**Kick-off: air gripper that keeps hold when the air fails**

Our machine-tool and handling customers want an angular air gripper with two swinging fingers. A failed hose must not drop a part on to a spindle or a person. We plan 1,200 a year at a factory cost of €80 or less.

**Grip**
- Parts of 2.5 kg, held up to 50 mm from the finger pivots, or 1.25 kg at 100 mm. Each finger presses with ten times the part's weight.
- At 0.5 MPa, each finger gives 12.4 N·m from parallel to fully closed, and 2.8 N·m wide open.
- With the air off, the part stays held for as long as the air stays off. Users make their own jaws and set them up for each part.
- Each finger withstands 65 N·m about its pivot when closed on solid work, without lasting bend.
- The fingers open at least 35° in all and close at least 1° each past parallel.
- Full stroke in 0.2 s; 5 million grips.

**Surroundings**
- Air at 0.1 to 0.6 MPa, without oil; 5 to 60 °C; workshop dust.
- At most 140 mm long, 120 mm across the open fingers and 52 mm thick; at most 900 g.

**Must fit**
- Rear: four M6, 10 deep, on a 34 mm square.
- Each side of the head: M6 pairs 50 and 18 apart, the second pair 16 higher. Each end: two M6, 15 deep, 34 apart.
- Jaws: slot for a finger 14.9 to 15.0 wide; two M6, 16 apart, the first 8 from the tip; gripping faces of the parallel fingers 57 apart.
- Two 1/8 taper ports to ISO 7-1 on one side, 7.5 and 37.5 from the rear.
- Customers' 4 mm round magnetic switches.

**Who makes it**
We're a mid-sized pneumatics firm with sheet, machining, grinding and assembly shops. Regular suppliers cover castings, forgings, mouldings, profiles, pressings, springs, heat treatment and coatings.

---

**What the grip asks**

A 2.5 kg part weighs 24.5 N. Ten times that at 50 mm is 12.3 N·m, and 1.25 kg at 100 mm gives the same. So the 12.4 N·m rating covers both payloads. The strength case is five times higher, at 65 N·m, and it sizes the steel.

**Holding without air**

A plain lever with a 22 mm tail needs 12.4 / 0.022 = 564 N per finger, or 1,127 N for both. At 0.5 MPa, with a 16 mm rod, that takes a 56 mm bore, which is already over the 52 mm thickness. It also lets go when the air does. A closing spring of that force would need a still larger piston to open it. A check valve holds only as long as its seals do.

I choose a toggle. The piston pulls a crosshead down, and two links come into line and push the finger tails apart. The links stop 0.53 mm past centre, so the part's reaction pushes the piston on to its stop.

**Setting the linkage**

The pivots stand at ±34: half of the 57 mm gap plus half of an 11 mm finger. Tails are 22 long, links 19 and the crosshead pins 31.2 apart. With a 17.5 mm stroke each finger goes from 20.2° open to 1.5° past parallel.

That last angle is a trade. At parallel the links slope 14.1°, and the moment before losses is 151 × 22 / tan 14.1° = 13.2 N·m. If the fingers closed 3° past parallel, the slope would be 20° and the moment 9.1 N·m.

Seals may drag about 30 N. Without play that leaves 136 × 22 / tan 14.1° = 11.9 N·m, which is short. Under load, an estimated 0.14 mm of play and give flattens the links to 12.3° and raises this to 13.7 N·m before bush friction. The fits' nominal clearances make up about 0.11 of that, so the rating has to be proved on a test bench, with the tightest fits. If it falls short there, the links must be longer, with the crosshead pins closer in.

**A 32 mm bore inside a 34 mm bolt square**

A 32 bore with a 16 rod pulls 603 mm² × 0.5 = 302 N. A 25 bore with a 12 rod gives 189 N, too little. A 40 bore leaves only 1 mm to the M6 threads on the 34 square; the 32 bore leaves 5 mm.

A 12 mm rod would add 44 N of pull, but has a third of the bending stiffness. The rod is the crosshead's only guide, so it stays at 16. With the fingers closed it is held over about 23 mm, from wear ring to bush, and the crosshead pins lie 18 beyond. Wide open the base is only 5 mm. If one finger then meets work alone, the rod takes 272 / tan 55.3° = 188 N sideways, 35 mm above the bush, and 272 N upward, 15.6 mm off its axis. Together they put about 2.1 kN on the wear ring, which has to be checked.

The body is 6063 aluminium, extruded with its port rib and eight switch grooves, then sawn and bored. Milling those grooves in solid bar would cost time on every unit; a die is paid for once. Cost decides this. The hard-anodised bore runs on grease.

**Closing both ends of the cylinder**

The rear port must open at the piston's rear stop. A retaining ring like the front one would set the rear closure about 2.5 mm further in and carry the stop past the port. Instead the body's rear edge is rolled over a plain disc, and the disc sits 1 mm deep. The price is that it can't be removed.

At the front, a turned collar carries the rod bush and seals under a DIN 472 ring, so the piston and rod seals are serviced from there. Each chamber fills through a 2 mm orifice. At 100 mm/s, closing draws 60 cm³/s, which is 19 m/s through 3.1 mm². The piston stops metal to metal, with no cushion.

**The head: two bars**

A one-piece fork of 86 × 46 × 40 would lose 48% of its block in the 22 mm slot alone. Die casting would need a tool that 1,200 a year can't carry within €80. Two identical 6061 plates, 12 thick, come from flat bar. Their mid-planes lie 34 apart, so the plate screws run down the middle of each plate into the cylinder's corners, and the end threads fall on the required spacing.

Both pivots are pushed outward when gripping, so these forces cancel as tension within the plates. A 1.52 mm steel sheet closes the floor of the head and covers the retaining ring. Two hollow dowels locate the rear plate, and the finger shafts locate the front one.

**Steel where 65 N·m goes**

At the tail, 65 / 0.022 = 2.95 kN runs through each link.

- **Link bushes:** 2,950 / (5 × 8) = 74 MPa, against 140 allowed for steel-backed acetal.
- **Crosshead pins:** half the load on a 4.5 mm lever gives 6.6 N·m, or 550 MPa in 4.98 mm. Stainless 420 at 48 HRC yields at about 1,300.
- **Fingers:** with the jaw loaded at 100 mm, the section at the inner jaw hole sees 53 N·m on about 180 mm³, or 300 MPa. Aluminium 6061 yields near 275. I mill C45, temper it to 30 HRC (yield about 700) and nickel plate it.
- **Finger shafts:** work gripped 34 mm from the pivot adds 1.9 kN, so the pivot carries 4.9 kN. That is 59 MPa on two flanged bushes and about 420 MPa in the 8 mm shaft, stainless 420 at 32 HRC (yield about 700).

Forged or cast finger blanks would still need both bores, the fork and the jaw faces machined, so a tool saves little at 2,400 fingers a year. Links and crosshead are milled C45, nickel plated.

**Bought parts, hoses and switches**

Bushes, O-rings, clips, screws, dowels, retaining ring, wear ring, magnet ring and shim rings are bought. Two hoses meet the rib on one side. The gripper has no cable of its own; the magnet in the piston works the customer's switches.

**Order of assembly and service**

1. Roll in the rear closure. Screw rod and piston together, add the rings and slide them in from the front.
2. Fit the collar and retaining ring, then air-test both chambers.
3. Set the dowels and sheet, then the rear plate with both shafts already screwed to it.
4. Slide on the fingers with their links pinned. With the piston on its rear stop and the fingers closed, gauge how far the lower tail pin stands above the rod's end. Less 0.53 and the crosshead's own height from seat to pins, that is the shim. Lay it on the rod, set the crosshead on the rod's flats, screw it down and pin the links to it.
5. Close with the front plate.

With the front plate removed, linkage pins slide out once an E-clip is off, so worn link bushes can be reached without opening the cylinder.

**Check against the brief**

- **12.4 N·m and both payloads:** to be tested, with the tightest fits. They depend on the play described above; without it, 11.9 N·m would miss both.
- **2.8 N·m wide open:** to be tested. Before bush friction I calculate about 3.0 with 30 N of drag, so that friction, still to be worked out, may take 0.2.
- **Hold without air:** met in part. Work met with exactly parallel fingers is held by air alone. To lock, the user shims the jaws to meet the work just before the links line up, in an estimated window of 0.25 to 0.9 mm at 100 mm. To be tested. Smaller work would sit loose and larger work would drop when the air fails, so the instructions must call for jaws set on the smallest part of a batch, and for the customer's switch to bar lifting until the piston is on its rear stop. Tests must show that the switch can tell the stop from a stall just short of it. The buyer must still say whether parts can keep to that window; if not, sprung jaws are needed.
- **65 N·m:** met by calculation for work gripped 34 to 100 mm from the pivots; the crosshead pins reach 550 of 1,300 MPa and the finger shafts 420 of about 700.
- **Angles:** opening met, 40.5° against 35°. Of the 1.5° past parallel, play and give take 0.14 / 22 rad = 0.36°; the linkage's tolerances must be added before the 1° is shown.
- **0.2 s:** 0.175 s at 100 mm/s; to be tested.
- **5 million grips:** to be tested. Fatigue at the jaw threads, at up to 65 N·m a grip, must be worked out first.
- **Size:** met, 124 of 140 long, 107 of 120 across the open fingers, 46 of 52 thick.
- **Mass:** met, 790 of 900 g.
- **Air and temperature:** nitrile seals and grease suit 5 to 60 °C and dry air. Starting at 0.1 MPa, with 60 N of pull, is to be tested. Whether that pull locks the links must be worked out.
- **Dust:** to be tested. The linkage is greased but open at the top and ends.
- **Interfaces:** met: threads, ports and jaw faces are at the brief's sizes, switch grooves 4.4 wide. Plated fingers measure 14.95.
- **€80:** not costed, which must come before release. The extruded body, flat-bar plates and rolled closure serve it.

The 0.53 mm past centre faces an estimated tolerance stack of 0.47, which by itself could leave 0.06 to hold the part. So a shim between rod and crosshead is chosen on each gripper. It is 0.5 thick on nominal sizes, and the stack asks for 0.03 to 0.97. Rings stacked in steps of 0.1, from none to 1.0, bring the links within 0.05 of the 0.53, gauging error apart. This costs a gauging step and a seat 3 mm deep in the crosshead, where 2.5 would do without a shim; 2 mm of steel is left under the screw's head. The rod keeps its length, because a shorter one would bring its flats too near the rod seal.

Weak spots still open: off-centre work loads the rod sideways, so it should be free to centre itself. The dowel seats leave 1 mm to the switch grooves, to be checked against the profile's tolerances. The counterbore mouths in the side plates are left square.

design.py (build123d, millimetres) builds the pieces and their assembly, and ends with product, the parts list, where each made piece names the folder of its shop programs. Its other words: bodies: what moves as one, the first standing still; joins: how the copies of a body hold; joints: a tree, each at 0 in the pose drawn; flexible: thin and springy; stops: copies that meet at the end of a range; loops: pins that close a linkage; order: each copy with the way it comes from, and how far; show: about six seconds of the product at work; set: formed after fitting; yearly: how many are made in a year; spec: the ratings, loads, sizes and flows of such a product; drives: what moves each axis; tools: tool points with their payload.

FILE: design.py
"""32D pneumatic toggle gripper: a compact cylinder closes two fingers through a crosshead and two links."""
from math import acos, atan2, cos, degrees, hypot, radians, sin, tan

from build123d import *


# ---- Threads and edges
TAP_DRILL = {5: 4.2, 6: 5.0, 8: 6.8}
PITCH = {5: 0.8, 6: 1.0, 8: 1.25}
CLEARANCE = {5: 5.5, 6: 6.6, 8: 8.5}
DRILL_POINT = 140
SINK = 0.3  # countersink at tapped and reamed mouths
EDGE = 0.3  # broken edge

# ---- Cylinder body
BORE, BODY_L = 32, 48
STROKE = 17.5
BOLT_SQUARE, LOBE_R = 34, 5.5  # rear mounting face: 4 x M6 on a square of 34
BAND = 21  # axis to the flat bands
RIB_X, RIB_W, RIB_ROOT_W = 27, 13, 14
SWITCH_D, SWITCH_NECK, SWITCH_ACROSS, SWITCH_OUT = 4.4, 3, 10, 18.5  # grooves for 4 mm round switches
PROFILE_R = 0.5
REAR_THREAD_L = 10
FRONT_THREAD_L = 19
PORT_D, PORT_PITCH, PORT_DRILL = 9.728, 0.907, 8.5  # Rc1/8 to ISO 7-1, which seals in the thread; its taper is drawn plain
PORT_Z = (7.5, 37.5)  # the rear port opens, the front port closes
PORT_THREAD_L, PORT_DEPTH = 7.6, 9  # 6.5 of full thread for an R1/8 fitting
ORIFICE_D, ORIFICE_Z = 2, (PORT_Z[0], PORT_Z[1] + 0.4)  # both stay open with the piston on its stops
SEAT_D = 34  # seats of closure and collar
CLOSURE_Z = 1
CLOSURE_FLANGE_L = 1.5
STAKE_D, STAKE_H, LIP_D = 36, 0.35, 33  # a roller sinks a step in the rear face, whose metal closes over the closure as a lip
COLLAR_SEAT_Z = 39.7
RING_GROOVE_D, RING_GROOVE_W = 35.7, 1.6  # for DIN 472-34
LEAD_IN, LEAD_ANGLE = 0.4, 30  # where a seal enters a bore
LEAD_L = LEAD_IN / tan(radians(LEAD_ANGLE))
SEAT_LEAD_ANGLE, SEAT_LEAD_R = 20, 0.3  # the collar's O-ring has a rounded lead-in to ISO 3601-2 at the mouth, and again under the ring groove
SEAT_LEAD_L = LEAD_IN / tan(radians(SEAT_LEAD_ANGLE))

# ---- Inside the cylinder
SLIP = 0.1  # play of a spigot in its seat, before anodising
CLOSURE_RING, COLLAR_RING, PISTON_RING = (29.5, 1.5), (31.5, 1.5), (6, 1.5)  # static O-rings: bore, cord
PISTON_SEAL, ROD_SEAL = (27.3, 2.4), (15.6, 1.78)
STATIC_DEPTH, STATIC_W = 1.2, 2.15  # grooves of the static O-rings
CLOSURE_L, CLOSURE_GROOVE_Z, STOP_D, STOP_H = 5.5, 2.4, 18, 1
PISTON_D, PISTON_L, LAND = 31.6, 13, 1.15
SPANNER_D, SPANNER_L, SPANNER_PITCH = 4.2, 4, 18  # two holes for a face spanner with 4 mm pins
SEAL_GROOVE_D, SEAL_GROOVE_W = 27.7, 3.15
MAGNET_ID, MAGNET_OD, MAGNET_W = 26, 31, 3
WEAR_ID, WEAR_OD, WEAR_W = 29, 31.9, 2
RING_PLAY, RING_SLIT = 0.15, 1
SEAL_Z = LAND
MAGNET_Z = SEAL_Z + SEAL_GROOVE_W + LAND
WEAR_Z = MAGNET_Z + MAGNET_W + RING_PLAY + LAND
ROD_BORE, ROD_PILOT = 16, 1
ROD_D, ROD_L = ROD_BORE - 0.05, 37
STUD_D, STUD_L, RELIEF_D, RELIEF_W = 8, 11.5, 6.3, 2  # the thread's relief is the groove of the piston's O-ring
GASKET_SEAT_D = RELIEF_D + 2 * STATIC_DEPTH
ROD_THREAD_L, ROD_DRILL_L, FLATS, FLATS_L = 13, 16.5, 14, 4
RUN_OUT_R = 9.525  # the flats run out at 26 degrees at most, so that the rod seal slides over them when it is fitted
NOSE_D, NOSE_L, FLANGE_L, BOSS_D, BOSS_L = 26, 1.7, 4.8, 22, 4.5
COLLAR_L = NOSE_L + FLANGE_L + BOSS_L
COLLAR_GROOVE_Z = NOSE_L + 1.4
ROD_BUSH_OD, ROD_BUSH_L, COLLAR_BORE = 18, 6, 16.3
ROD_GROOVE_D, ROD_GROOVE_W, ROD_GROOVE_Z = 19.1, 2.5, 7.1
RING_T, RING_B, RING_LUG, RING_EYE, RING_GAP = 1.5, 3.3, 5.4, 2.5, 40
COLLAR_Z = COLLAR_SEAT_Z - NOSE_L
RING_Z = COLLAR_SEAT_Z + FLANGE_L

# ---- Head
SHEET_L, SHEET_W, SHEET_CORNER = 74, 45, 5
SHEET_T = 1.52
DOWEL_SEAT, DOWEL_BORE, DOWEL_L = 8, 6.3, 10  # hollow dowels round the rear plate's screws centre the head on the rod
DOWEL_D, DOWEL_BODY_L, DOWEL_PLATE_L = DOWEL_SEAT - 0.02, 4, 5  # and the depths of their H7 seats
SHEET_HOLE, SHEET_DOWEL_HOLE = BOSS_D + 0.3, DOWEL_SEAT + 0.3
PLATE_L, PLATE_H, PLATE_T, PLATE_GAP = 86, 40, 12, 22
FACE_HOLES = ((50, 12), (18, 28))  # side mounting face: pairs of M6, spacing and height
END_HOLE_Z, END_THREAD_L, END_DRILL_L = 20, 15, 17.5  # end mounting face: 2 x M6, 34 apart
BOLT_CBORE_D = 10.4
BOLT_CBORE_L = 8.5
PIVOT_X, PIVOT_H = 34, 32
PIVOT_CBORE_D, PIVOT_CBORE_L = 9.5, 5.2
SPACER_SEAT_D, SPACER_SEAT_L, SPACER_FLOOR = 11, 4, 1.5  # each spacer is a steel cup, pressed in to the floor of its seat
SPACER_PRESS, SPACER_GAP = 0.03, 0.1  # its interference, and the air behind its flange
SHAFT_BORE = 8
SHAFT_D, SHAFT_L = SHAFT_BORE - 0.02, PLATE_GAP + 2 * (SPACER_SEAT_L - SPACER_FLOOR)
SHAFT_THREAD_L = 11
HEAD_Z = BODY_L + SHEET_T
PIVOT_Z = HEAD_Z + PIVOT_H

# ---- Fingers and toggle
FINGER_L, TIP_T = 42, 11
JAW_SLOT = 15  # the user's jaw takes a finger of 14.9 to 15.0 across
FINGER_W = JAW_SLOT - 0.07  # before plating
HUB_T, SHOULDER, SHOULDER_CHAMFER, ROOT_R = 16, 10, 1, 0.762
TAIL_END, TAIL_CHAMFER, FINGER_EDGE = 29, 4, 0.4
JAW_HOLES = (FINGER_L - 8, FINGER_L - 8 - 16)  # jaw face: 2 x M6, 16 apart
FORK_W, FORK_ROOT = 9, 9.5
RAMP_X, RAMP_Z = 5, 7.5  # the fork's floor is relieved for the open link
TAIL, LINK_L = 22, 19  # pivot to tail pin, and eye to eye
NIP = 1.5  # degrees by which each finger leans in with the links in line
CROSS_X = PIVOT_X + TAIL * sin(radians(NIP)) - LINK_L
LINK_H, LINK_W, LINK_END, LINK_CHAMFER = 12, FORK_W - 0.2, 5.5, 3.5
CROSS_H, CROSS_END, CROSS_CHAMFER = 10, 5, 3
CROSS_W, CROSS_ROOT = 17, 9
CROSS_PILOT, PILOT_FLATS, PILOT_R = 3, FLATS + 0.3, 1.75  # the rod's end is centred by its round and keyed by its flats
SHIM_ID, SHIM_OD, SHIM_T = 8.1, 13.9, 0.5  # chosen on each gripper, from none to 1.0, to set the links 0.53 past centre
CROSS_CBORE_D, CROSS_CBORE_L = 13.5, 5
PIN_HOLE, PIN_D, PIN_PLAY, PIN_END = 5, 4.98, 0.05, 1.2  # hardened pins slide into the forks, with an E-clip at each end
CLIP_ID, CLIP_OD, CLIP_T, CLIP_MOUTH = 4, 9, 0.7, 3.3  # DIN 6799-4
CLIP_GROOVE_W = CLIP_T + 0.05
LINK_BUSH_ID, LINK_BUSH_OD, LINK_BUSH_L = 5.04, 7, 8  # bore as pressed in
BUSH_ID, BUSH_OD, BUSH_L, BUSH_FLANGE_D, BUSH_FLANGE_T = 8.04, 10, 7.5, 15, 1
BUSH_ROOT_R = 1  # the bend under a wrapped bush's flange, to ISO 3547-1; its seat is countersunk by as much
BUSH_PRESS = 0.04  # by which a bush is larger than its H7 seat
END_PLAY = 0.15
SPACER_OUT = (PLATE_GAP - FINGER_W) / 2 - BUSH_FLANGE_T - END_PLAY  # how far a spacer stands out from its plate
SPACER_L = SPACER_OUT + SPACER_SEAT_L

# ---- Cap screws to ISO 4762: thread, length, head, key; tightened to 4, 8 and 18 N m
PIVOT_SCREW, PLATE_SCREW, CROSS_SCREW = (5, 12, 8.5, 4), (6, 50, 10, 5), (8, 12, 13, 6)

PISTON_Z = CLOSURE_Z + CLOSURE_L + STOP_H + STROKE
ROD_Z = PISTON_Z + PISTON_L - ROD_PILOT
CROSS_Z = ROD_Z + ROD_L + SHIM_T - CROSS_PILOT + CROSS_H / 2


def toggle(cross_z):
    """The right finger's lean and its link's slope, in degrees, with the crosshead pins at this height."""
    dx, dz = PIVOT_X - CROSS_X, PIVOT_Z - cross_z
    span = hypot(dx, dz)
    lean = atan2(dx, dz) - acos((TAIL**2 + span**2 - LINK_L**2) / (2 * TAIL * span))
    return degrees(lean), degrees(atan2(TAIL * cos(lean) - dz, dx - TAIL * sin(lean)))


OPEN, SLOPE = toggle(CROSS_Z)  # 20.2 and 55.3
SHUT, SHUT_SLOPE = toggle(CROSS_Z - STROKE)  # -1.5 and -1.6: the links end 0.5 past centre
TAIL_X, TAIL_Z = PIVOT_X - TAIL * sin(radians(OPEN)), PIVOT_Z - TAIL * cos(radians(OPEN))
BOLTS = [(sx * BOLT_SQUARE / 2, sy * BOLT_SQUARE / 2) for sy in (-1, 1) for sx in (-1, 1)]
DOWELS = [(x, y) for x, y in BOLTS if y > 0]  # the front plate is located by the finger shafts
ON_BASE = (Align.CENTER, Align.CENTER, Align.MIN)


def half_section(points):
    """The half section of a round piece, from (radius, z) corners."""
    with BuildSketch(Plane.XZ) as section:
        Polygon(*points, align=None)
    return section.sketch


def groove(r_top, r_floor, z, width):
    """The four corners of a groove in a half section, in the order of rising z."""
    return [(r_top, z), (r_floor, z), (r_floor, z + width), (r_top, z + width)]


def hole(d, depth, sink=0.0, drill=0.0, drill_depth=0.0, point=False):
    """A hole down from z = 0: countersink, full size to depth, then the tap drill and its point."""
    mouth = [(0, 0), (d / 2 + sink, 0), (d / 2, -sink)] if sink else [(0, 0), (d / 2, 0)]
    below = [(drill / 2, -depth), (drill / 2, -drill_depth)] if drill else []
    tip = max(depth, drill_depth) + point * (drill or d) / 2 / tan(radians(DRILL_POINT / 2))
    with BuildPart(mode=Mode.PRIVATE) as cutter:
        revolve(half_section([*mouth, (d / 2, -depth), *below, (0, -tip)]), Axis.Z)
    return cutter.part


def through_hole(d, length, sink=SINK):
    """A hole down from z = 0, countersunk at both ends."""
    r = d / 2
    with BuildPart(mode=Mode.PRIVATE) as cutter:
        revolve(half_section([(0, 0), (r + sink, 0), (r, -sink), (r, sink - length), (r + sink, -length), (0, -length)]), Axis.Z)
    return cutter.part


def cut(cutter, mouths, outward):
    """Takes the cutter out of the piece being built at each mouth; outward is the face's normal."""
    for mouth in mouths:
        add(Plane(mouth, z_dir=outward).location * cutter, mode=Mode.SUBTRACT)


def body_profile():
    """The extruded outline: four lobes, flat bands, the port rib and eight switch grooves."""
    with BuildSketch() as profile:
        Rectangle(2 * BAND, BOLT_SQUARE)
        Rectangle(BOLT_SQUARE, 2 * BAND)
        with Locations(*BOLTS):
            Circle(LOBE_R)
        Polygon((BAND, -RIB_ROOT_W / 2), (RIB_X, -RIB_W / 2), (RIB_X, RIB_W / 2), (BAND, RIB_ROOT_W / 2), align=None)
        with PolarLocations(SWITCH_OUT, 4), Locations((0, -SWITCH_ACROSS), (0, SWITCH_ACROSS)):
            Circle(SWITCH_D / 2, mode=Mode.SUBTRACT)
            Rectangle(SWITCH_D, SWITCH_NECK, align=(Align.MIN, Align.CENTER), mode=Mode.SUBTRACT)
        fillet(profile.vertices(), PROFILE_R)
    return profile.sketch


def cylinder_body(mouth):
    """The body, given the corners of the bore's rear mouth."""
    r, seat, ledge = BORE / 2, SEAT_D / 2, CLOSURE_Z + CLOSURE_FLANGE_L
    bore = half_section([
        (0, 0), *mouth, (seat, ledge),
        (r + LEAD_IN, ledge), (r, ledge + LEAD_L), (r, COLLAR_SEAT_Z - LEAD_L), (r + LEAD_IN, COLLAR_SEAT_Z),
        (seat, COLLAR_SEAT_Z), (seat, RING_Z - SEAT_LEAD_L), (seat + LEAD_IN, RING_Z),
        (RING_GROOVE_D / 2, RING_Z), (RING_GROOVE_D / 2, RING_Z + RING_GROOVE_W), (seat, RING_Z + RING_GROOVE_W),
        (seat, BODY_L - SEAT_LEAD_L), (seat + LEAD_IN, BODY_L), (0, BODY_L)])
    with BuildPart() as body:
        extrude(body_profile(), BODY_L)
        revolve(bore, Axis.Z, mode=Mode.SUBTRACT)
        lead_ins = body.faces().filter_by(GeomType.CONE).filter_by_position(Axis.Z, COLLAR_SEAT_Z, BODY_L)
        fillet(lead_ins.edges().filter_by(GeomType.CIRCLE), SEAT_LEAD_R)
        cut(hole(6, REAR_THREAD_L, SINK, TAP_DRILL[6], BODY_L), [(x, y, 0) for x, y in BOLTS], (0, 0, -1))
        cut(hole(6, FRONT_THREAD_L, SINK), [(x, y, BODY_L) for x, y in BOLTS], (0, 0, 1))
        cut(hole(DOWEL_SEAT, DOWEL_BODY_L, SINK), [(x, y, BODY_L) for x, y in DOWELS], (0, 0, 1))
        ports = [(RIB_X, 0, z) for z in PORT_Z]
        cut(hole(PORT_D, PORT_THREAD_L, LEAD_IN, PORT_DRILL, PORT_DEPTH), ports, (1, 0, 0))
        cut(hole(ORIFICE_D, RIB_X - r + 1), [(RIB_X, 0, z) for z in ORIFICE_Z], (1, 0, 0))
    return body.part


def make_cylinder_body():
    """As staked: its lip lies over the rear closure's flange."""
    step, lip = STAKE_D / 2, LIP_D / 2
    return cylinder_body([(step, 0), (step, STAKE_H), (lip, STAKE_H), (lip, CLOSURE_Z), (SEAT_D / 2, CLOSURE_Z)])


def make_rear_closure():
    """Its flange lies on the body's ledge. The boss is the piston's rear stop."""
    flange, r, top = (SEAT_D - SLIP) / 2, (BORE - SLIP) / 2, CLOSURE_L + STOP_H
    section = half_section([
        (0, 0), (flange, 0), (flange, CLOSURE_FLANGE_L), (r, CLOSURE_FLANGE_L),
        *groove(r, BORE / 2 - STATIC_DEPTH, CLOSURE_GROOVE_Z, STATIC_W),
        (r, CLOSURE_L - EDGE), (r - EDGE, CLOSURE_L), (STOP_D / 2, CLOSURE_L),
        (STOP_D / 2, top - EDGE), (STOP_D / 2 - EDGE, top), (0, top)])
    with BuildPart() as closure:
        revolve(section, Axis.Z)
    return closure.part


def make_piston():
    r, floor, thread, seat = PISTON_D / 2, PISTON_L - ROD_PILOT, STUD_D / 2, GASKET_SEAT_D / 2
    section = half_section([
        (thread + SINK, 0), (r - EDGE, 0), (r, EDGE),
        *groove(r, SEAL_GROOVE_D / 2, SEAL_Z, SEAL_GROOVE_W),
        *groove(r, MAGNET_ID / 2, MAGNET_Z, MAGNET_W + RING_PLAY),
        *groove(r, WEAR_ID / 2, WEAR_Z, WEAR_W + RING_PLAY),
        (r, PISTON_L - EDGE), (r - EDGE, PISTON_L),
        (ROD_BORE / 2 + EDGE, PISTON_L), (ROD_BORE / 2, PISTON_L - EDGE), (ROD_BORE / 2, floor),
        (seat + EDGE, floor), (seat, floor - EDGE), (seat, floor - RELIEF_W), (thread, floor - RELIEF_W), (thread, SINK)])
    with BuildPart() as piston:
        revolve(section, Axis.Z)
        cut(hole(SPANNER_D, SPANNER_L, SINK, point=True), [(0, s * SPANNER_PITCH / 2, 0) for s in (-1, 1)], (0, 0, -1))
    return piston.part


def make_piston_rod():
    """z = 0 is the shoulder that bears on the piston."""
    r, thread, root = ROD_D / 2, STUD_D / 2, RELIEF_D / 2
    section = half_section([
        (0, -STUD_L), (root, -STUD_L), (thread, thread - root - STUD_L), (thread, -RELIEF_W), (root, -RELIEF_W), (root, 0),
        (r - EDGE, 0), (r, EDGE), (r, ROD_L - LEAD_L), (r - LEAD_IN, ROD_L), (0, ROD_L)])
    with BuildPart() as rod:
        revolve(section, Axis.Z)
        cut(hole(8, ROD_THREAD_L, SINK, TAP_DRILL[8], ROD_DRILL_L, point=True), [(0, 0, ROD_L)], (0, 0, 1))
        with BuildSketch(Plane.YZ):
            with Locations(*[(s * (FLATS / 2 + RUN_OUT_R), ROD_L) for s in (-1, 1)]):
                SlotCenterToCenter(2 * FLATS_L, 2 * RUN_OUT_R, rotation=90)
        extrude(amount=r, both=True, mode=Mode.SUBTRACT)
    return rod.part


def make_rod_collar():
    """z = 0 is the nose, the piston's front stop."""
    r, top, seat, bore = (SEAT_D - SLIP) / 2, NOSE_L + FLANGE_L, ROD_BUSH_OD / 2, COLLAR_BORE / 2
    section = half_section([
        (seat + EDGE, 0), (NOSE_D / 2 - EDGE, 0), (NOSE_D / 2, EDGE), (NOSE_D / 2, NOSE_L), (r - EDGE, NOSE_L), (r, NOSE_L + EDGE),
        *groove(r, SEAT_D / 2 - STATIC_DEPTH, COLLAR_GROOVE_Z, STATIC_W),
        (r, top), (BOSS_D / 2, top), (BOSS_D / 2, COLLAR_L - EDGE), (BOSS_D / 2 - EDGE, COLLAR_L), (bore, COLLAR_L),
        *reversed(groove(bore, ROD_GROOVE_D / 2, ROD_GROOVE_Z, ROD_GROOVE_W)),
        (bore, ROD_BUSH_L), (seat, ROD_BUSH_L), (seat, EDGE)])
    with BuildPart() as collar:
        revolve(section, Axis.Z)
    return collar.part


def make_cylinder_plate():
    with BuildPart() as plate:
        with BuildSketch() as blank:
            Rectangle(SHEET_L, SHEET_W)
            chamfer(blank.vertices(), SHEET_CORNER)
            Circle(SHEET_HOLE / 2, mode=Mode.SUBTRACT)
            with Locations(*BOLTS):
                Circle(CLEARANCE[6] / 2, mode=Mode.SUBTRACT)
            with Locations(*DOWELS):
                Circle(SHEET_DOWEL_HOLE / 2, mode=Mode.SUBTRACT)
        extrude(amount=SHEET_T)
    return plate.part


def make_side_plate():
    """It stands on z = 0, with its outer face toward -y."""
    y = PLATE_T / 2
    with BuildPart() as plate:
        with BuildSketch(Plane.XZ) as side:
            Rectangle(PLATE_L, PLATE_H, align=(Align.CENTER, Align.MIN))
            chamfer(side.vertices(), EDGE)
        extrude(amount=y, both=True)
        chamfer(plate.faces().filter_by(Axis.Y).edges(), EDGE)
        cut(through_hole(6, PLATE_T), [(s * pitch / 2, -y, z) for pitch, z in FACE_HOLES for s in (-1, 1)], (0, -1, 0))
        for s in (-1, 1):
            cut(hole(PIVOT_CBORE_D, PIVOT_CBORE_L, 0, CLEARANCE[5], PLATE_T), [(s * PIVOT_X, -y, PIVOT_H)], (0, -1, 0))
            cut(hole(SPACER_SEAT_D, SPACER_SEAT_L, SINK), [(s * PIVOT_X, y, PIVOT_H)], (0, 1, 0))
            cut(hole(BOLT_CBORE_D, BOLT_CBORE_L, 0, CLEARANCE[6], PLATE_H), [(s * BOLT_SQUARE / 2, 0, PLATE_H)], (0, 0, 1))
            cut(hole(DOWEL_SEAT, DOWEL_PLATE_L, SINK), [(s * BOLT_SQUARE / 2, 0, 0)], (0, 0, -1))
            cut(hole(6, END_THREAD_L, SINK, TAP_DRILL[6], END_DRILL_L, point=True), [(s * PLATE_L / 2, 0, END_HOLE_Z)], (s, 0, 0))
    return plate.part


def finger_outline():
    """The +x half of the finger's side view, from tail to tip, as (x, z)."""
    hub, tip = HUB_T / 2, TIP_T / 2
    return [(hub - TAIL_CHAMFER, -TAIL_END), (hub, TAIL_CHAMFER - TAIL_END), (hub, SHOULDER - SHOULDER_CHAMFER),
            (hub - SHOULDER_CHAMFER, SHOULDER), (tip, SHOULDER), (tip, FINGER_L - FINGER_EDGE), (tip - FINGER_EDGE, FINGER_L)]


def make_finger():
    """The pivot is the y axis; the gripping side is -x."""
    half, y = finger_outline(), FINGER_W / 2
    with BuildPart() as finger:
        with BuildSketch(Plane.XZ) as side:
            Polygon(*half, *[(-x, z) for x, z in reversed(half)], align=None)
            fillet([v for v in side.vertices() if abs(v.Y - SHOULDER) + abs(abs(v.X) - TIP_T / 2) < 0.01], ROOT_R)
        extrude(amount=y, both=True)
        chamfer(finger.faces().filter_by(Axis.Y).edges(), FINGER_EDGE)
        with BuildSketch(Plane.XZ):
            Polygon((HUB_T / 2, -FORK_ROOT), (-RAMP_X, -FORK_ROOT), (-HUB_T / 2, -RAMP_Z), (-HUB_T / 2, -TAIL_END), (HUB_T / 2, -TAIL_END), align=None)
        extrude(amount=FORK_W / 2, both=True, mode=Mode.SUBTRACT)
        cut(through_hole(BUSH_OD, FINGER_W, BUSH_ROOT_R), [(0, y, 0)], (0, 1, 0))
        cut(through_hole(PIN_HOLE, FINGER_W), [(0, y, -TAIL)], (0, 1, 0))
        cut(through_hole(6, TIP_T, FINGER_EDGE), [(TIP_T / 2, 0, z) for z in JAW_HOLES], (1, 0, 0))
    return finger.part


def make_link():
    """The crosshead's eye is the y axis; the finger's eye lies toward +x."""
    with BuildPart() as link:
        with BuildSketch(Plane.XZ) as side:
            with Locations((LINK_L / 2, 0)):
                Rectangle(LINK_L + 2 * LINK_END, LINK_H)
            chamfer(side.vertices(), LINK_CHAMFER)
        extrude(amount=LINK_W / 2, both=True)
        chamfer(link.faces().filter_by(Axis.Y).edges(), EDGE)
        cut(through_hole(LINK_BUSH_OD, LINK_W), [(x, LINK_W / 2, 0) for x in (0, LINK_L)], (0, 1, 0))
    return link.part


def pilot_outline():
    """The rod's end as the crosshead takes it: round, with two flats."""
    with BuildSketch() as pilot:
        Circle(ROD_BORE / 2)
        Rectangle(2 * ROD_BORE, PILOT_FLATS, mode=Mode.INTERSECT)
        fillet(pilot.vertices().filter_by(lambda v: abs(v.Y) > 1), PILOT_R)
    return pilot.sketch


def make_crosshead():
    """z = 0 is the plane of its pins."""
    with BuildPart() as crosshead:
        with BuildSketch(Plane.XZ) as side:
            Rectangle(2 * (CROSS_X + CROSS_END), CROSS_H)
            chamfer(side.vertices(), CROSS_CHAMFER)
        extrude(amount=CROSS_W / 2, both=True)
        chamfer(crosshead.faces().filter_by(Axis.Y).edges(), EDGE)
        with BuildSketch():
            with PolarLocations(CROSS_ROOT, 2):
                Rectangle(CROSS_X, FORK_W, align=(Align.MIN, Align.CENTER))
        extrude(amount=CROSS_H, both=True, mode=Mode.SUBTRACT)
        extrude(Pos(0, 0, -CROSS_H / 2) * pilot_outline(), CROSS_PILOT, dir=(0, 0, 1), mode=Mode.SUBTRACT)
        chamfer(crosshead.faces().sort_by(Axis.Z)[0].inner_wires()[0].edges(), SINK)
        cut(hole(CROSS_CBORE_D, CROSS_CBORE_L, SINK, CLEARANCE[8], CROSS_H), [(0, 0, CROSS_H / 2)], (0, 0, 1))
        cut(through_hole(PIN_HOLE, CROSS_W), [(s * CROSS_X, CROSS_W / 2, 0) for s in (-1, 1)], (0, 1, 0))
    return crosshead.part


def make_finger_shaft():
    with BuildPart() as shaft:
        Cylinder(SHAFT_D / 2, SHAFT_L)
        chamfer(shaft.edges().filter_by(GeomType.CIRCLE), EDGE)
        for s in (-1, 1):
            cut(hole(5, SHAFT_THREAD_L, SINK, TAP_DRILL[5], SHAFT_L / 2 + 1), [(0, 0, s * SHAFT_L / 2)], (0, 0, s))
    return shaft.part


def pin(fork):
    """A pin through a fork of this width, with a groove for an E-clip beyond each cheek."""
    r, z = PIN_D / 2, fork / 2 + PIN_PLAY
    end = z + CLIP_GROOVE_W + PIN_END
    half = [*groove(r, CLIP_ID / 2, z, CLIP_GROOVE_W), (r, end - EDGE), (r - EDGE, end), (0, end)]
    with BuildPart() as grooved:
        revolve(half_section([*[(radius, -height) for radius, height in reversed(half)], *half]), Axis.Z)
    return grooved.part


def make_tail_pin():
    return pin(FINGER_W)


def make_crosshead_pin():
    return pin(CROSS_W)


def make_pivot_spacer():
    """z = 0 faces the finger. The shaft's end is drawn on to its floor, which spreads the screw's force on the plate."""
    flange, spigot, bore, screw = BUSH_FLANGE_D / 2, (SPACER_SEAT_D + SPACER_PRESS) / 2, SHAFT_BORE / 2, CLEARANCE[5] / 2
    back, floor = SPACER_OUT - SPACER_GAP, SPACER_L - SPACER_FLOOR
    section = half_section([
        (bore + SINK, 0), (flange - EDGE, 0), (flange, EDGE), (flange, back - EDGE), (flange - EDGE, back), (spigot, back),
        (spigot, SPACER_L - EDGE), (spigot - EDGE, SPACER_L), (screw, SPACER_L), (screw, floor), (bore, floor), (bore, SINK)])
    with BuildPart() as spacer:
        revolve(section, Axis.Z)
    return spacer.part


# ---- Bought parts
def make_cap_screw(d, length, head, key):
    with BuildPart() as screw:
        revolve(half_section([(0, -length), (d / 2 - 0.6, -length), (d / 2, 0.6 - length), (d / 2, 0), (head / 2, 0),
                              (head / 2, 0.9 * d), (head / 2 - 0.1 * d, d), (0, d)]), Axis.Z)
        with BuildSketch(Plane.XY.offset(d)):
            RegularPolygon(key / 2, 6, major_radius=False)
        extrude(amount=-0.55 * d, mode=Mode.SUBTRACT)
    return screw.part


def make_o_ring(bore, cord):
    with BuildPart() as ring:
        Torus((bore + cord) / 2, cord / 2)
    return ring.part


def make_sleeve(bore, outside, length, slit=0.0):
    with BuildPart() as sleeve:
        Cylinder(outside / 2, length, align=ON_BASE)
        Cylinder(bore / 2, length, align=ON_BASE, mode=Mode.SUBTRACT)
        if slit:
            with Locations((-outside / 2, 0, 0)):
                Box(outside / 2, slit, length, align=ON_BASE, mode=Mode.SUBTRACT)
    return sleeve.part


def make_finger_bush():
    """z = 0 is the underside of the flange."""
    with BuildPart() as bush:
        Cylinder(BUSH_FLANGE_D / 2, BUSH_FLANGE_T, align=ON_BASE)
        chamfer(bush.edges().sort_by(Axis.Z)[-1], EDGE)
        with Locations((0, 0, BUSH_FLANGE_T - BUSH_L)):
            Cylinder((BUSH_OD + BUSH_PRESS) / 2, BUSH_L, align=ON_BASE)
            Cylinder(BUSH_ID / 2, BUSH_L, align=ON_BASE, mode=Mode.SUBTRACT)
        chamfer(bush.faces().sort_by(Axis.Z)[0].outer_wire().edges(), EDGE)
        fillet(bush.faces().filter_by(Plane.XY).sort_by(Axis.Z)[1].inner_wires()[0].edges(), BUSH_ROOT_R)
    return bush.part


def make_dowel_sleeve():
    with BuildPart() as dowel:
        Cylinder(DOWEL_D / 2, DOWEL_L, align=ON_BASE)
        chamfer(dowel.edges().filter_by(GeomType.CIRCLE), EDGE)
        Cylinder(DOWEL_BORE / 2, DOWEL_L, align=ON_BASE, mode=Mode.SUBTRACT)
    return dowel.part


def make_pin_clip():
    """Its mouth is toward +x."""
    with BuildPart() as clip:
        with BuildSketch():
            Circle(CLIP_OD / 2)
            Circle(CLIP_ID / 2, mode=Mode.SUBTRACT)
            Rectangle(CLIP_OD, CLIP_MOUTH, align=(Align.MIN, Align.CENTER), mode=Mode.SUBTRACT)
        extrude(amount=CLIP_T)
    return clip.part


def make_retaining_ring():
    r, gap = RING_GROOVE_D / 2, radians(RING_GAP / 2)
    with BuildPart() as ring:
        with BuildSketch():
            Circle(r)
            Circle(r - RING_B, mode=Mode.SUBTRACT)
            Polygon((0, 0), (2 * r, -2 * r * tan(gap)), (2 * r, 2 * r * tan(gap)), align=None, mode=Mode.SUBTRACT)
            with PolarLocations(r - RING_LUG / 2 - 0.1, 2, -RING_GAP / 2, 2 * RING_GAP):
                Circle(RING_LUG / 2)
                Circle(RING_EYE / 2, mode=Mode.SUBTRACT)
        extrude(amount=RING_T)
    return ring.part


if __name__ == "__main__":
    side_plate, finger, link, shaft = make_side_plate(), make_finger(), make_link(), make_finger_shaft()
    tail_pin, cross_pin, spacer, finger_bush = make_tail_pin(), make_crosshead_pin(), make_pivot_spacer(), make_finger_bush()
    link_bush = make_sleeve(LINK_BUSH_ID, LINK_BUSH_OD + BUSH_PRESS, LINK_BUSH_L)
    pivot_screw, plate_screw = make_cap_screw(*PIVOT_SCREW), make_cap_screw(*PLATE_SCREW)
    dowel, clip = make_dowel_sleeve(), make_pin_clip()

    sides = [Rot(0, 0, 0), Rot(0, 0, 180)]  # right and left, or front and rear
    to_front, to_rear = Rot(90, 0, 0), Rot(-90, 0, 0)
    pivots = [Pos(s * PIVOT_X, 0, PIVOT_Z) for s in (1, -1)]
    pivot_ends = [pivot * way for pivot in pivots for way in (to_front, to_rear)]
    fingers = [side * Pos(PIVOT_X, 0, PIVOT_Z) * Rot(0, OPEN, 0) for side in sides]
    links = [side * Pos(CROSS_X, 0, CROSS_Z) * Rot(0, SLOPE, 0) for side in sides]
    pins = [*[(s * CROSS_X, CROSS_Z, CROSS_W) for s in (1, -1)], *[(s * TAIL_X, TAIL_Z, FINGER_W) for s in (1, -1)]]
    clips = [Pos(x, 0, z) * Rot(0, 90, 0) * way * Pos(0, 0, fork / 2 + PIN_PLAY) for x, z, fork in pins for way in (to_front, to_rear)]

    assembly = Compound(children=[
        Pos(0, 0, 0) * make_cylinder_body(),  # Cylinder body-1
        Pos(0, 0, CLOSURE_Z) * make_rear_closure(),  # Rear closure-1
        Pos(0, 0, CLOSURE_Z + CLOSURE_GROOVE_Z + STATIC_W / 2) * make_o_ring(*CLOSURE_RING),  # Closure O-ring-1
        Pos(0, 0, PISTON_Z) * make_piston(),  # Piston-1
        Pos(0, 0, PISTON_Z + SEAL_Z + SEAL_GROOVE_W / 2) * make_o_ring(*PISTON_SEAL),  # Piston seal-1
        Pos(0, 0, PISTON_Z + MAGNET_Z) * make_sleeve(MAGNET_ID, MAGNET_OD, MAGNET_W, RING_SLIT),  # Magnet ring-1
        Pos(0, 0, PISTON_Z + WEAR_Z) * make_sleeve(WEAR_ID, WEAR_OD, WEAR_W, RING_SLIT),  # Wear ring-1
        Pos(0, 0, ROD_Z - RELIEF_W / 2) * make_o_ring(*PISTON_RING),  # Piston O-ring-1
        Pos(0, 0, ROD_Z) * make_piston_rod(),  # Piston rod-1
        Pos(0, 0, COLLAR_Z) * make_rod_collar(),  # Rod collar-1
        Pos(0, 0, COLLAR_Z) * make_sleeve(ROD_BORE, ROD_BUSH_OD + BUSH_PRESS, ROD_BUSH_L),  # Rod bush-1
        Pos(0, 0, COLLAR_Z + ROD_GROOVE_Z + ROD_GROOVE_W / 2) * make_o_ring(*ROD_SEAL),  # Rod seal-1
        Pos(0, 0, COLLAR_Z + COLLAR_GROOVE_Z + STATIC_W / 2) * make_o_ring(*COLLAR_RING),  # Collar O-ring-1
        Pos(0, 0, RING_Z) * make_retaining_ring(),  # Retaining ring-1
        *[Pos(x, y, BODY_L - DOWEL_BODY_L) * dowel for x, y in DOWELS],  # Dowel sleeve
        Pos(0, 0, BODY_L) * make_cylinder_plate(),  # Cylinder plate-1
        Pos(0, 0, ROD_Z + ROD_L) * make_sleeve(SHIM_ID, SHIM_OD, SHIM_T),  # Crosshead shim-1
        Pos(0, 0, CROSS_Z) * make_crosshead(),  # Crosshead-1
        Pos(0, 0, CROSS_Z + CROSS_H / 2 - CROSS_CBORE_L) * make_cap_screw(*CROSS_SCREW),  # Crosshead screw-1
        *[place * link for place in links],  # Link
        *[place * Pos(x, LINK_BUSH_L / 2, 0) * to_front * link_bush for place in links for x in (0, LINK_L)],  # Link bush
        *[place * to_front * cross_pin for place in links],  # Crosshead pin
        *[place * finger for place in fingers],  # Finger
        *[place * Pos(0, 0, -TAIL) * to_front * tail_pin for place in fingers],  # Tail pin
        *[place * clip for place in clips],  # Pin clip
        *[end * Pos(0, 0, FINGER_W / 2) * finger_bush for end in pivot_ends],  # Finger bush
        *[pivot * to_front * shaft for pivot in pivots],  # Finger shaft
        *[end * Pos(0, 0, PLATE_GAP / 2 - SPACER_OUT) * spacer for end in pivot_ends],  # Pivot spacer
        *[side * Pos(0, -(PLATE_GAP + PLATE_T) / 2, HEAD_Z) * side_plate for side in sides],  # Side plate
        *[end * Pos(0, 0, PLATE_GAP / 2 + PLATE_T - PIVOT_CBORE_L) * pivot_screw for end in pivot_ends],  # Pivot screw
        *[Pos(x, y, HEAD_Z + PLATE_H - BOLT_CBORE_L) * plate_screw for x, y in BOLTS],  # Plate screw
    ])

UP, DOWN, FRONT, REAR = [0, 0, 1], [0, 0, -1], [0, -1, 0], [0, 1, 0]
SWING, LINK_SWING = round(-NIP - OPEN, 2), round(SHUT_SLOPE - SLOPE, 2)
JAW_X, JAW_Z = PIVOT_X + JAW_HOLES[0] * sin(radians(OPEN)), PIVOT_Z + JAW_HOLES[0] * cos(radians(OPEN))
PULL, TOP_PULL = 302, 362  # N closing, at 0.5 MPa and at the top pressure of 0.6 MPa; the seals drag about 30
# Each finger takes half the pull, and its moment rises as its link comes into line. Parallel fingers, with 0.14 of play and give
# taken up, leave the links at 12 degrees: 12.9 N m after the drag of seals and bushes. They need air to stay shut there.
OPEN_MOMENT, MOMENT = 2800, 12400  # N mm a finger at 0.5 MPa: the least, wide open, and the rating, from parallel to shut
# To hold without air, the user shims the jaws to meet the work 0.15 to 0.5 degrees of finger swing before the links are in line
# (0.25 to 0.9 on jaws 100 long). The piston pulls the links past centre on to its stop, and their give keeps the rated moment or more.
LOCK_MOMENT = 65000  # N mm, the most that 0.6 MPa pulls over centre on rigid work: 3 kN a link, 550 MPa in the pins, 75 on their bushes
PAYLOAD = 2.5  # kg, gripped up to 50 from the pivots, where one finger presses with ten times its weight; half of it at 100


def pin_steps(pin, clip):
    """The front clip goes on first and stops the pin at its depth; the rear clip follows."""
    return [{"group": f"{pin} and clip", "steps": [{"put": [pin]}, {"put": [f"Pin clip-{clip}"], "from": UP, "travel": 10}]},
            {"put": [f"@{pin} and clip"], "from": FRONT, "travel": 24},
            {"put": [f"Pin clip-{clip + 1}"], "from": UP, "travel": 20}]


def finger_steps(side, n, inward):
    """A finger and its link are bushed and pinned together on the bench."""
    return [{"group": f"{side} link", "steps": [
                {"put": [f"Link-{n}"]}, {"put": [f"Link bush-{2 * n - 1}", f"Link bush-{2 * n}"], "from": FRONT, "travel": 12}]},
            {"group": f"{side} finger", "steps": [
                {"put": [f"Finger-{n}"]},
                {"put": [f"Finger bush-{2 * n - 1}"], "from": FRONT, "travel": 10},
                {"put": [f"Finger bush-{2 * n}"], "from": REAR, "travel": 10},
                {"put": [f"@{side} link"], "from": inward, "travel": 25},
                *pin_steps(f"Tail pin-{n}", 2 * n + 3)]}]


product = {
    "name": "32D pneumatic toggle gripper",
    "yearly": 1200,
    "pieces": {
        "Cylinder body": {"folder": "cylinder_body", "material": "aluminium 6063-T6", "finish": "anodised aluminium", "set": True},
        "Rear closure": {"folder": "rear_closure", "material": "aluminium 6061-T6", "finish": "aluminium"},
        "Piston": {"folder": "piston", "material": "aluminium 6061-T6", "finish": "aluminium",
                   "threads": [{"male": False, "d": STUD_D, "pitch": PITCH[STUD_D], "from": [0, 0, 0], "to": [0, 0, PISTON_L - ROD_PILOT - RELIEF_W]}]},
        "Piston rod": {"folder": "piston_rod", "material": "steel C45", "finish": "chrome",
                       "threads": [{"male": True, "d": STUD_D, "pitch": PITCH[STUD_D], "from": [0, 0, -RELIEF_W], "to": [0, 0, -STUD_L]}]},
        "Rod collar": {"folder": "rod_collar", "material": "aluminium 6061-T6", "finish": "anodised aluminium"},
        "Cylinder plate": {"folder": "cylinder_plate", "material": "steel DC01", "finish": "nickel"},
        "Side plate": {"folder": "side_plate", "material": "aluminium 6061-T6", "finish": "anodised aluminium"},
        "Finger": {"folder": "finger", "material": "steel C45", "finish": "nickel"},
        "Link": {"folder": "link", "material": "steel C45", "finish": "nickel"},
        "Crosshead": {"folder": "crosshead", "material": "steel C45", "finish": "nickel"},
        "Finger shaft": {"folder": "finger_shaft", "material": "stainless steel 420", "finish": "stainless steel"},
        "Tail pin": {"folder": "tail_pin", "material": "stainless steel 420", "finish": "stainless steel"},
        "Crosshead pin": {"folder": "crosshead_pin", "material": "stainless steel 420", "finish": "stainless steel"},
        "Pivot spacer": {"folder": "pivot_spacer", "material": "free-cutting steel 11SMnPb30", "finish": "nickel"},
        "Closure O-ring": {"bought": "ORING %gx%g" % CLOSURE_RING, "material": "rubber NBR"},
        "Collar O-ring": {"bought": "ORING %gx%g" % COLLAR_RING, "material": "rubber NBR"},
        "Piston O-ring": {"bought": "ORING %gx%g" % PISTON_RING, "material": "rubber NBR"},
        "Piston seal": {"bought": "ORING %gx%g" % PISTON_SEAL, "material": "rubber NBR"},
        "Rod seal": {"bought": "ORING %gx%g" % ROD_SEAL, "material": "rubber NBR"},
        "Magnet ring": {"bought": "split rubber-bonded ferrite magnet ring 26 x 31 x 3", "material": "rubber NBR", "finish": "dark brown plastic", "grams": 2.5},
        "Wear ring": {"bought": "split piston wear ring 32 x 29 x 2", "material": "acetal (POM)", "finish": "white plastic", "grams": 0.4, "flexible": True},
        "Rod bush": {"bought": "oil-filled sintered bronze bush 16 x 18 x 6", "material": "sintered bronze", "finish": "bronze", "grams": 2.2},
        "Retaining ring": {"bought": "internal circlip DIN 472 34 x 1.5", "material": "spring steel", "finish": "blackened steel", "grams": 3.2, "flexible": True},
        "Finger bush": {"bought": "flanged plain bush, steel-backed acetal, 8 x 10 x 7.5", "finish": "zinc steel", "grams": 2.2},
        "Link bush": {"bought": "plain bush, steel-backed acetal, 5 x 7 x 8", "finish": "zinc steel", "grams": 1},
        "Pin clip": {"bought": "DIN6799 %g" % CLIP_ID, "material": "spring steel", "finish": "blackened steel", "flexible": True},
        "Dowel sleeve": {"bought": "hollow dowel 8 x 6.3 x 10", "material": "steel C45", "finish": "blackened steel", "grams": 1.5},
        "Crosshead shim": {"bought": "shim ring DIN 988 8 x 14 x %g" % SHIM_T, "material": "steel DC01", "finish": "blackened steel", "grams": 0.4},
        "Crosshead screw": {"bought": "ISO4762 M%gx%g" % CROSS_SCREW[:2], "finish": "blackened steel"},
        "Plate screw": {"bought": "ISO4762 M%gx%g" % PLATE_SCREW[:2], "finish": "blackened steel"},
        "Pivot screw": {"bought": "ISO4762 M%gx%g" % PIVOT_SCREW[:2], "material": "bolt steel 23MnB4", "finish": "nickel"},
    },
    "bodies": {
        "frame": ["Cylinder body-1"],
        "piston": ["Piston-1", "Piston seal-1", "Magnet ring-1", "Wear ring-1", "Piston O-ring-1", "Piston rod-1",
                   "Crosshead shim-1", "Crosshead-1", "Crosshead screw-1", "Crosshead pin-1", "Crosshead pin-2", *[f"Pin clip-{n}" for n in (1, 2, 3, 4)]],
        "right link": ["Link-1", "Link bush-1", "Link bush-2"],
        "left link": ["Link-2", "Link bush-3", "Link bush-4"],
        "right finger": ["Finger-1", "Tail pin-1", "Pin clip-5", "Pin clip-6", "Finger bush-1", "Finger bush-2"],
        "left finger": ["Finger-2", "Tail pin-2", "Pin clip-7", "Pin clip-8", "Finger bush-3", "Finger bush-4"],
    },
    "joins": [
        ["Cylinder body-1", "Rear closure-1", "stake"],
        ["Rod bush-1", "Rod collar-1", "press"],
        ["Retaining ring-1", "Cylinder body-1", "snap"],
        *[[f"Pin clip-{n}", f"Crosshead pin-{(n + 1) // 2}", "snap"] for n in (1, 2, 3, 4)],
        *[[f"Pin clip-{n + 4}", f"Tail pin-{(n + 1) // 2}", "snap"] for n in (1, 2, 3, 4)],
        *[[f"Pivot spacer-{n}", f"Side plate-{2 - n % 2}", "press"] for n in (1, 2, 3, 4)],
        *[[f"Link bush-{n}", f"Link-{(n + 1) // 2}", "press"] for n in (1, 2, 3, 4)],
        *[[f"Finger bush-{n}", f"Finger-{(n + 1) // 2}", "press"] for n in (1, 2, 3, 4)],
    ],
    "joints": [
        {"name": "piston", "type": "slide", "on": "frame", "moves": "piston", "at": [0, 0, COLLAR_Z], "axis": UP, "range": [-STROKE, 0]},
        {"name": "right finger", "type": "hinge", "on": "frame", "moves": "right finger", "at": [PIVOT_X, 0, PIVOT_Z], "axis": REAR, "range": [SWING, 0]},
        {"name": "left finger", "type": "hinge", "on": "frame", "moves": "left finger", "at": [-PIVOT_X, 0, PIVOT_Z], "axis": FRONT, "range": [SWING, 0]},
        {"name": "right link", "type": "hinge", "on": "piston", "moves": "right link", "at": [CROSS_X, 0, CROSS_Z], "axis": REAR, "range": [LINK_SWING, 0]},
        {"name": "left link", "type": "hinge", "on": "piston", "moves": "left link", "at": [-CROSS_X, 0, CROSS_Z], "axis": FRONT, "range": [LINK_SWING, 0]},
    ],
    "loops": [
        {"between": ["right link", "right finger"], "at": [TAIL_X, 0, TAIL_Z], "axis": REAR},
        {"between": ["left link", "left finger"], "at": [-TAIL_X, 0, TAIL_Z], "axis": REAR},
    ],
    "stops": [
        {"joint": "piston", "at": 0, "between": ["Piston-1", "Rod collar-1"]},
        {"joint": "piston", "at": -STROKE, "between": ["Piston-1", "Rear closure-1"]},
    ],
    # Supply: air at 0.1 to 0.6 MPa from the user's 5/2 valve. The gripper has no cable, board or switch of its own.
    # It opens with a third more force than it closes, on the whole bore; the drive is rated by closing
    "drives": [{"joint": "piston", "by": ["Cylinder body-1", "Piston-1"], "rated": PULL, "peak": TOP_PULL, "speed": 100}],
    # The load lies in the user's jaws, up to 50 from the pivots; each finger takes half at its outer jaw screw
    "tools": [{"on": f"Finger-{n}", "at": [s * JAW_X, 0, JAW_Z], "payload_kg": PAYLOAD / 2} for n, s in ((1, 1), (2, -1))],
    "order": [
        {"put": ["Cylinder body-1"]},
        {"group": "closure", "steps": [{"put": ["Rear closure-1"]}, {"put": ["Closure O-ring-1"], "from": UP, "travel": 10}]},
        {"put": ["@closure"], "from": DOWN, "travel": 12},
        {"group": "rod", "steps": [{"put": ["Piston rod-1"]}, {"put": ["Piston O-ring-1"], "from": DOWN, "travel": 14}]},
        # The bare piston is held by its spanner holes and the rod by its flats, for 10 N m; the rings follow
        {"group": "piston", "steps": [
            {"put": ["Piston-1"]},
            {"put": ["@rod"], "from": UP, "travel": 16},
            {"put": ["Magnet ring-1"], "from": DOWN, "travel": 12},
            {"put": ["Piston seal-1"], "from": DOWN, "travel": 8},
            {"put": ["Wear ring-1"], "from": UP, "travel": 44}]},
        {"put": ["@piston"], "from": UP, "travel": 30},
        {"group": "collar", "steps": [
            {"put": ["Rod collar-1"]},
            {"put": ["Rod bush-1"], "from": DOWN, "travel": 10},
            {"put": ["Rod seal-1"], "from": UP, "travel": 8},
            {"put": ["Collar O-ring-1"], "from": UP, "travel": 12}]},
        {"put": ["@collar"], "from": UP, "travel": 42},
        {"put": ["Retaining ring-1"], "from": UP, "travel": 34},
        {"put": ["Dowel sleeve-1", "Dowel sleeve-2"], "from": UP, "travel": 10},
        {"put": ["Cylinder plate-1"], "from": UP, "travel": 30},
        # Both shafts are fixed in the rear plate, and the plate on its dowels, before anything that swings goes on
        {"group": "rear plate", "steps": [
            {"put": ["Side plate-2"]},
            {"put": ["Pivot spacer-2", "Pivot spacer-4"], "from": FRONT, "travel": 10},
            {"put": ["Finger shaft-1", "Finger shaft-2"], "from": FRONT, "travel": 10},
            {"put": ["Pivot screw-2", "Pivot screw-4"], "from": REAR, "travel": 22}]},
        {"put": ["@rear plate"], "from": UP, "travel": 30},
        {"put": ["Plate screw-3", "Plate screw-4"], "from": UP, "travel": 65},
        *finger_steps("right", 1, [-1, 0, 0]),
        *finger_steps("left", 2, [1, 0, 0]),
        {"put": ["@right finger", "@left finger"], "from": FRONT, "travel": 30},
        # The shim is chosen by gauging the tail pins from the rod's end, with the piston on its rear stop
        {"put": ["Crosshead shim-1"], "from": UP, "travel": 30},
        {"put": ["Crosshead-1"], "from": UP, "travel": 30},
        {"put": ["Crosshead screw-1"], "from": UP, "travel": 30},
        *pin_steps("Crosshead pin-1", 1),
        *pin_steps("Crosshead pin-2", 3),
        {"group": "front plate", "steps": [{"put": ["Side plate-1"]}, {"put": ["Pivot spacer-1", "Pivot spacer-3"], "from": REAR, "travel": 10}]},
        {"put": ["@front plate"], "from": FRONT, "travel": 20},
        {"put": ["Pivot screw-1", "Pivot screw-3"], "from": FRONT, "travel": 22},
        {"put": ["Plate screw-1", "Plate screw-2"], "from": UP, "travel": 65},
    ],
    "show": [
        {"move": {"piston": -STROKE}, "seconds": 1.5},
        {"move": {"piston": -STROKE}, "seconds": 0.8},
        {"move": {"piston": 0}, "seconds": 1.2},
        {"move": {"piston": -STROKE}, "seconds": 0.8},
        {"move": {"piston": -STROKE}, "seconds": 0.7},
        {"move": {"piston": 0}, "seconds": 1},
    ],
    "spec": {
        "grams": 790,
        "size": [None, PLATE_GAP + 2 * PLATE_T, None],
        "mates": [["Cylinder body-1", "Rc1/8"], ["Cylinder body-1", "holes 34"], ["Side plate-1", "M6"], ["Finger-1", "M6"]],
        # Each finger has half the pull: through its whole swing, and through the nip, from parallel to shut, at its rated moment
        "work": [{"drive": "piston", "by": "fluid", "out": f"{side} finger", "travel": travel, "newtons": moment, "rated": PULL / 2}
                 for side in ("right", "left") for travel, moment in ((-SWING, OPEN_MOMENT), (NIP, MOMENT))],
        "loads": [{"in": "Cylinder body-1", "bar": 6}, *[{"joint": f"{side} finger", "newton_metres": LOCK_MOMENT / 1000} for side in ("right", "left")]],
        "flows": [
            {"of": "air", "bar": 6, "in": [RIB_X - 2, 0, PORT_Z[0]], "out": [BORE / 2 - 1.5, 0, ORIFICE_Z[0]], "bore": 1.5},
            {"of": "air", "bar": 6, "in": [RIB_X - 2, 0, PORT_Z[1]], "out": [BORE / 2 - 1.5, 0, COLLAR_Z + NOSE_L / 2], "bore": 1.5},
        ],
    },
}
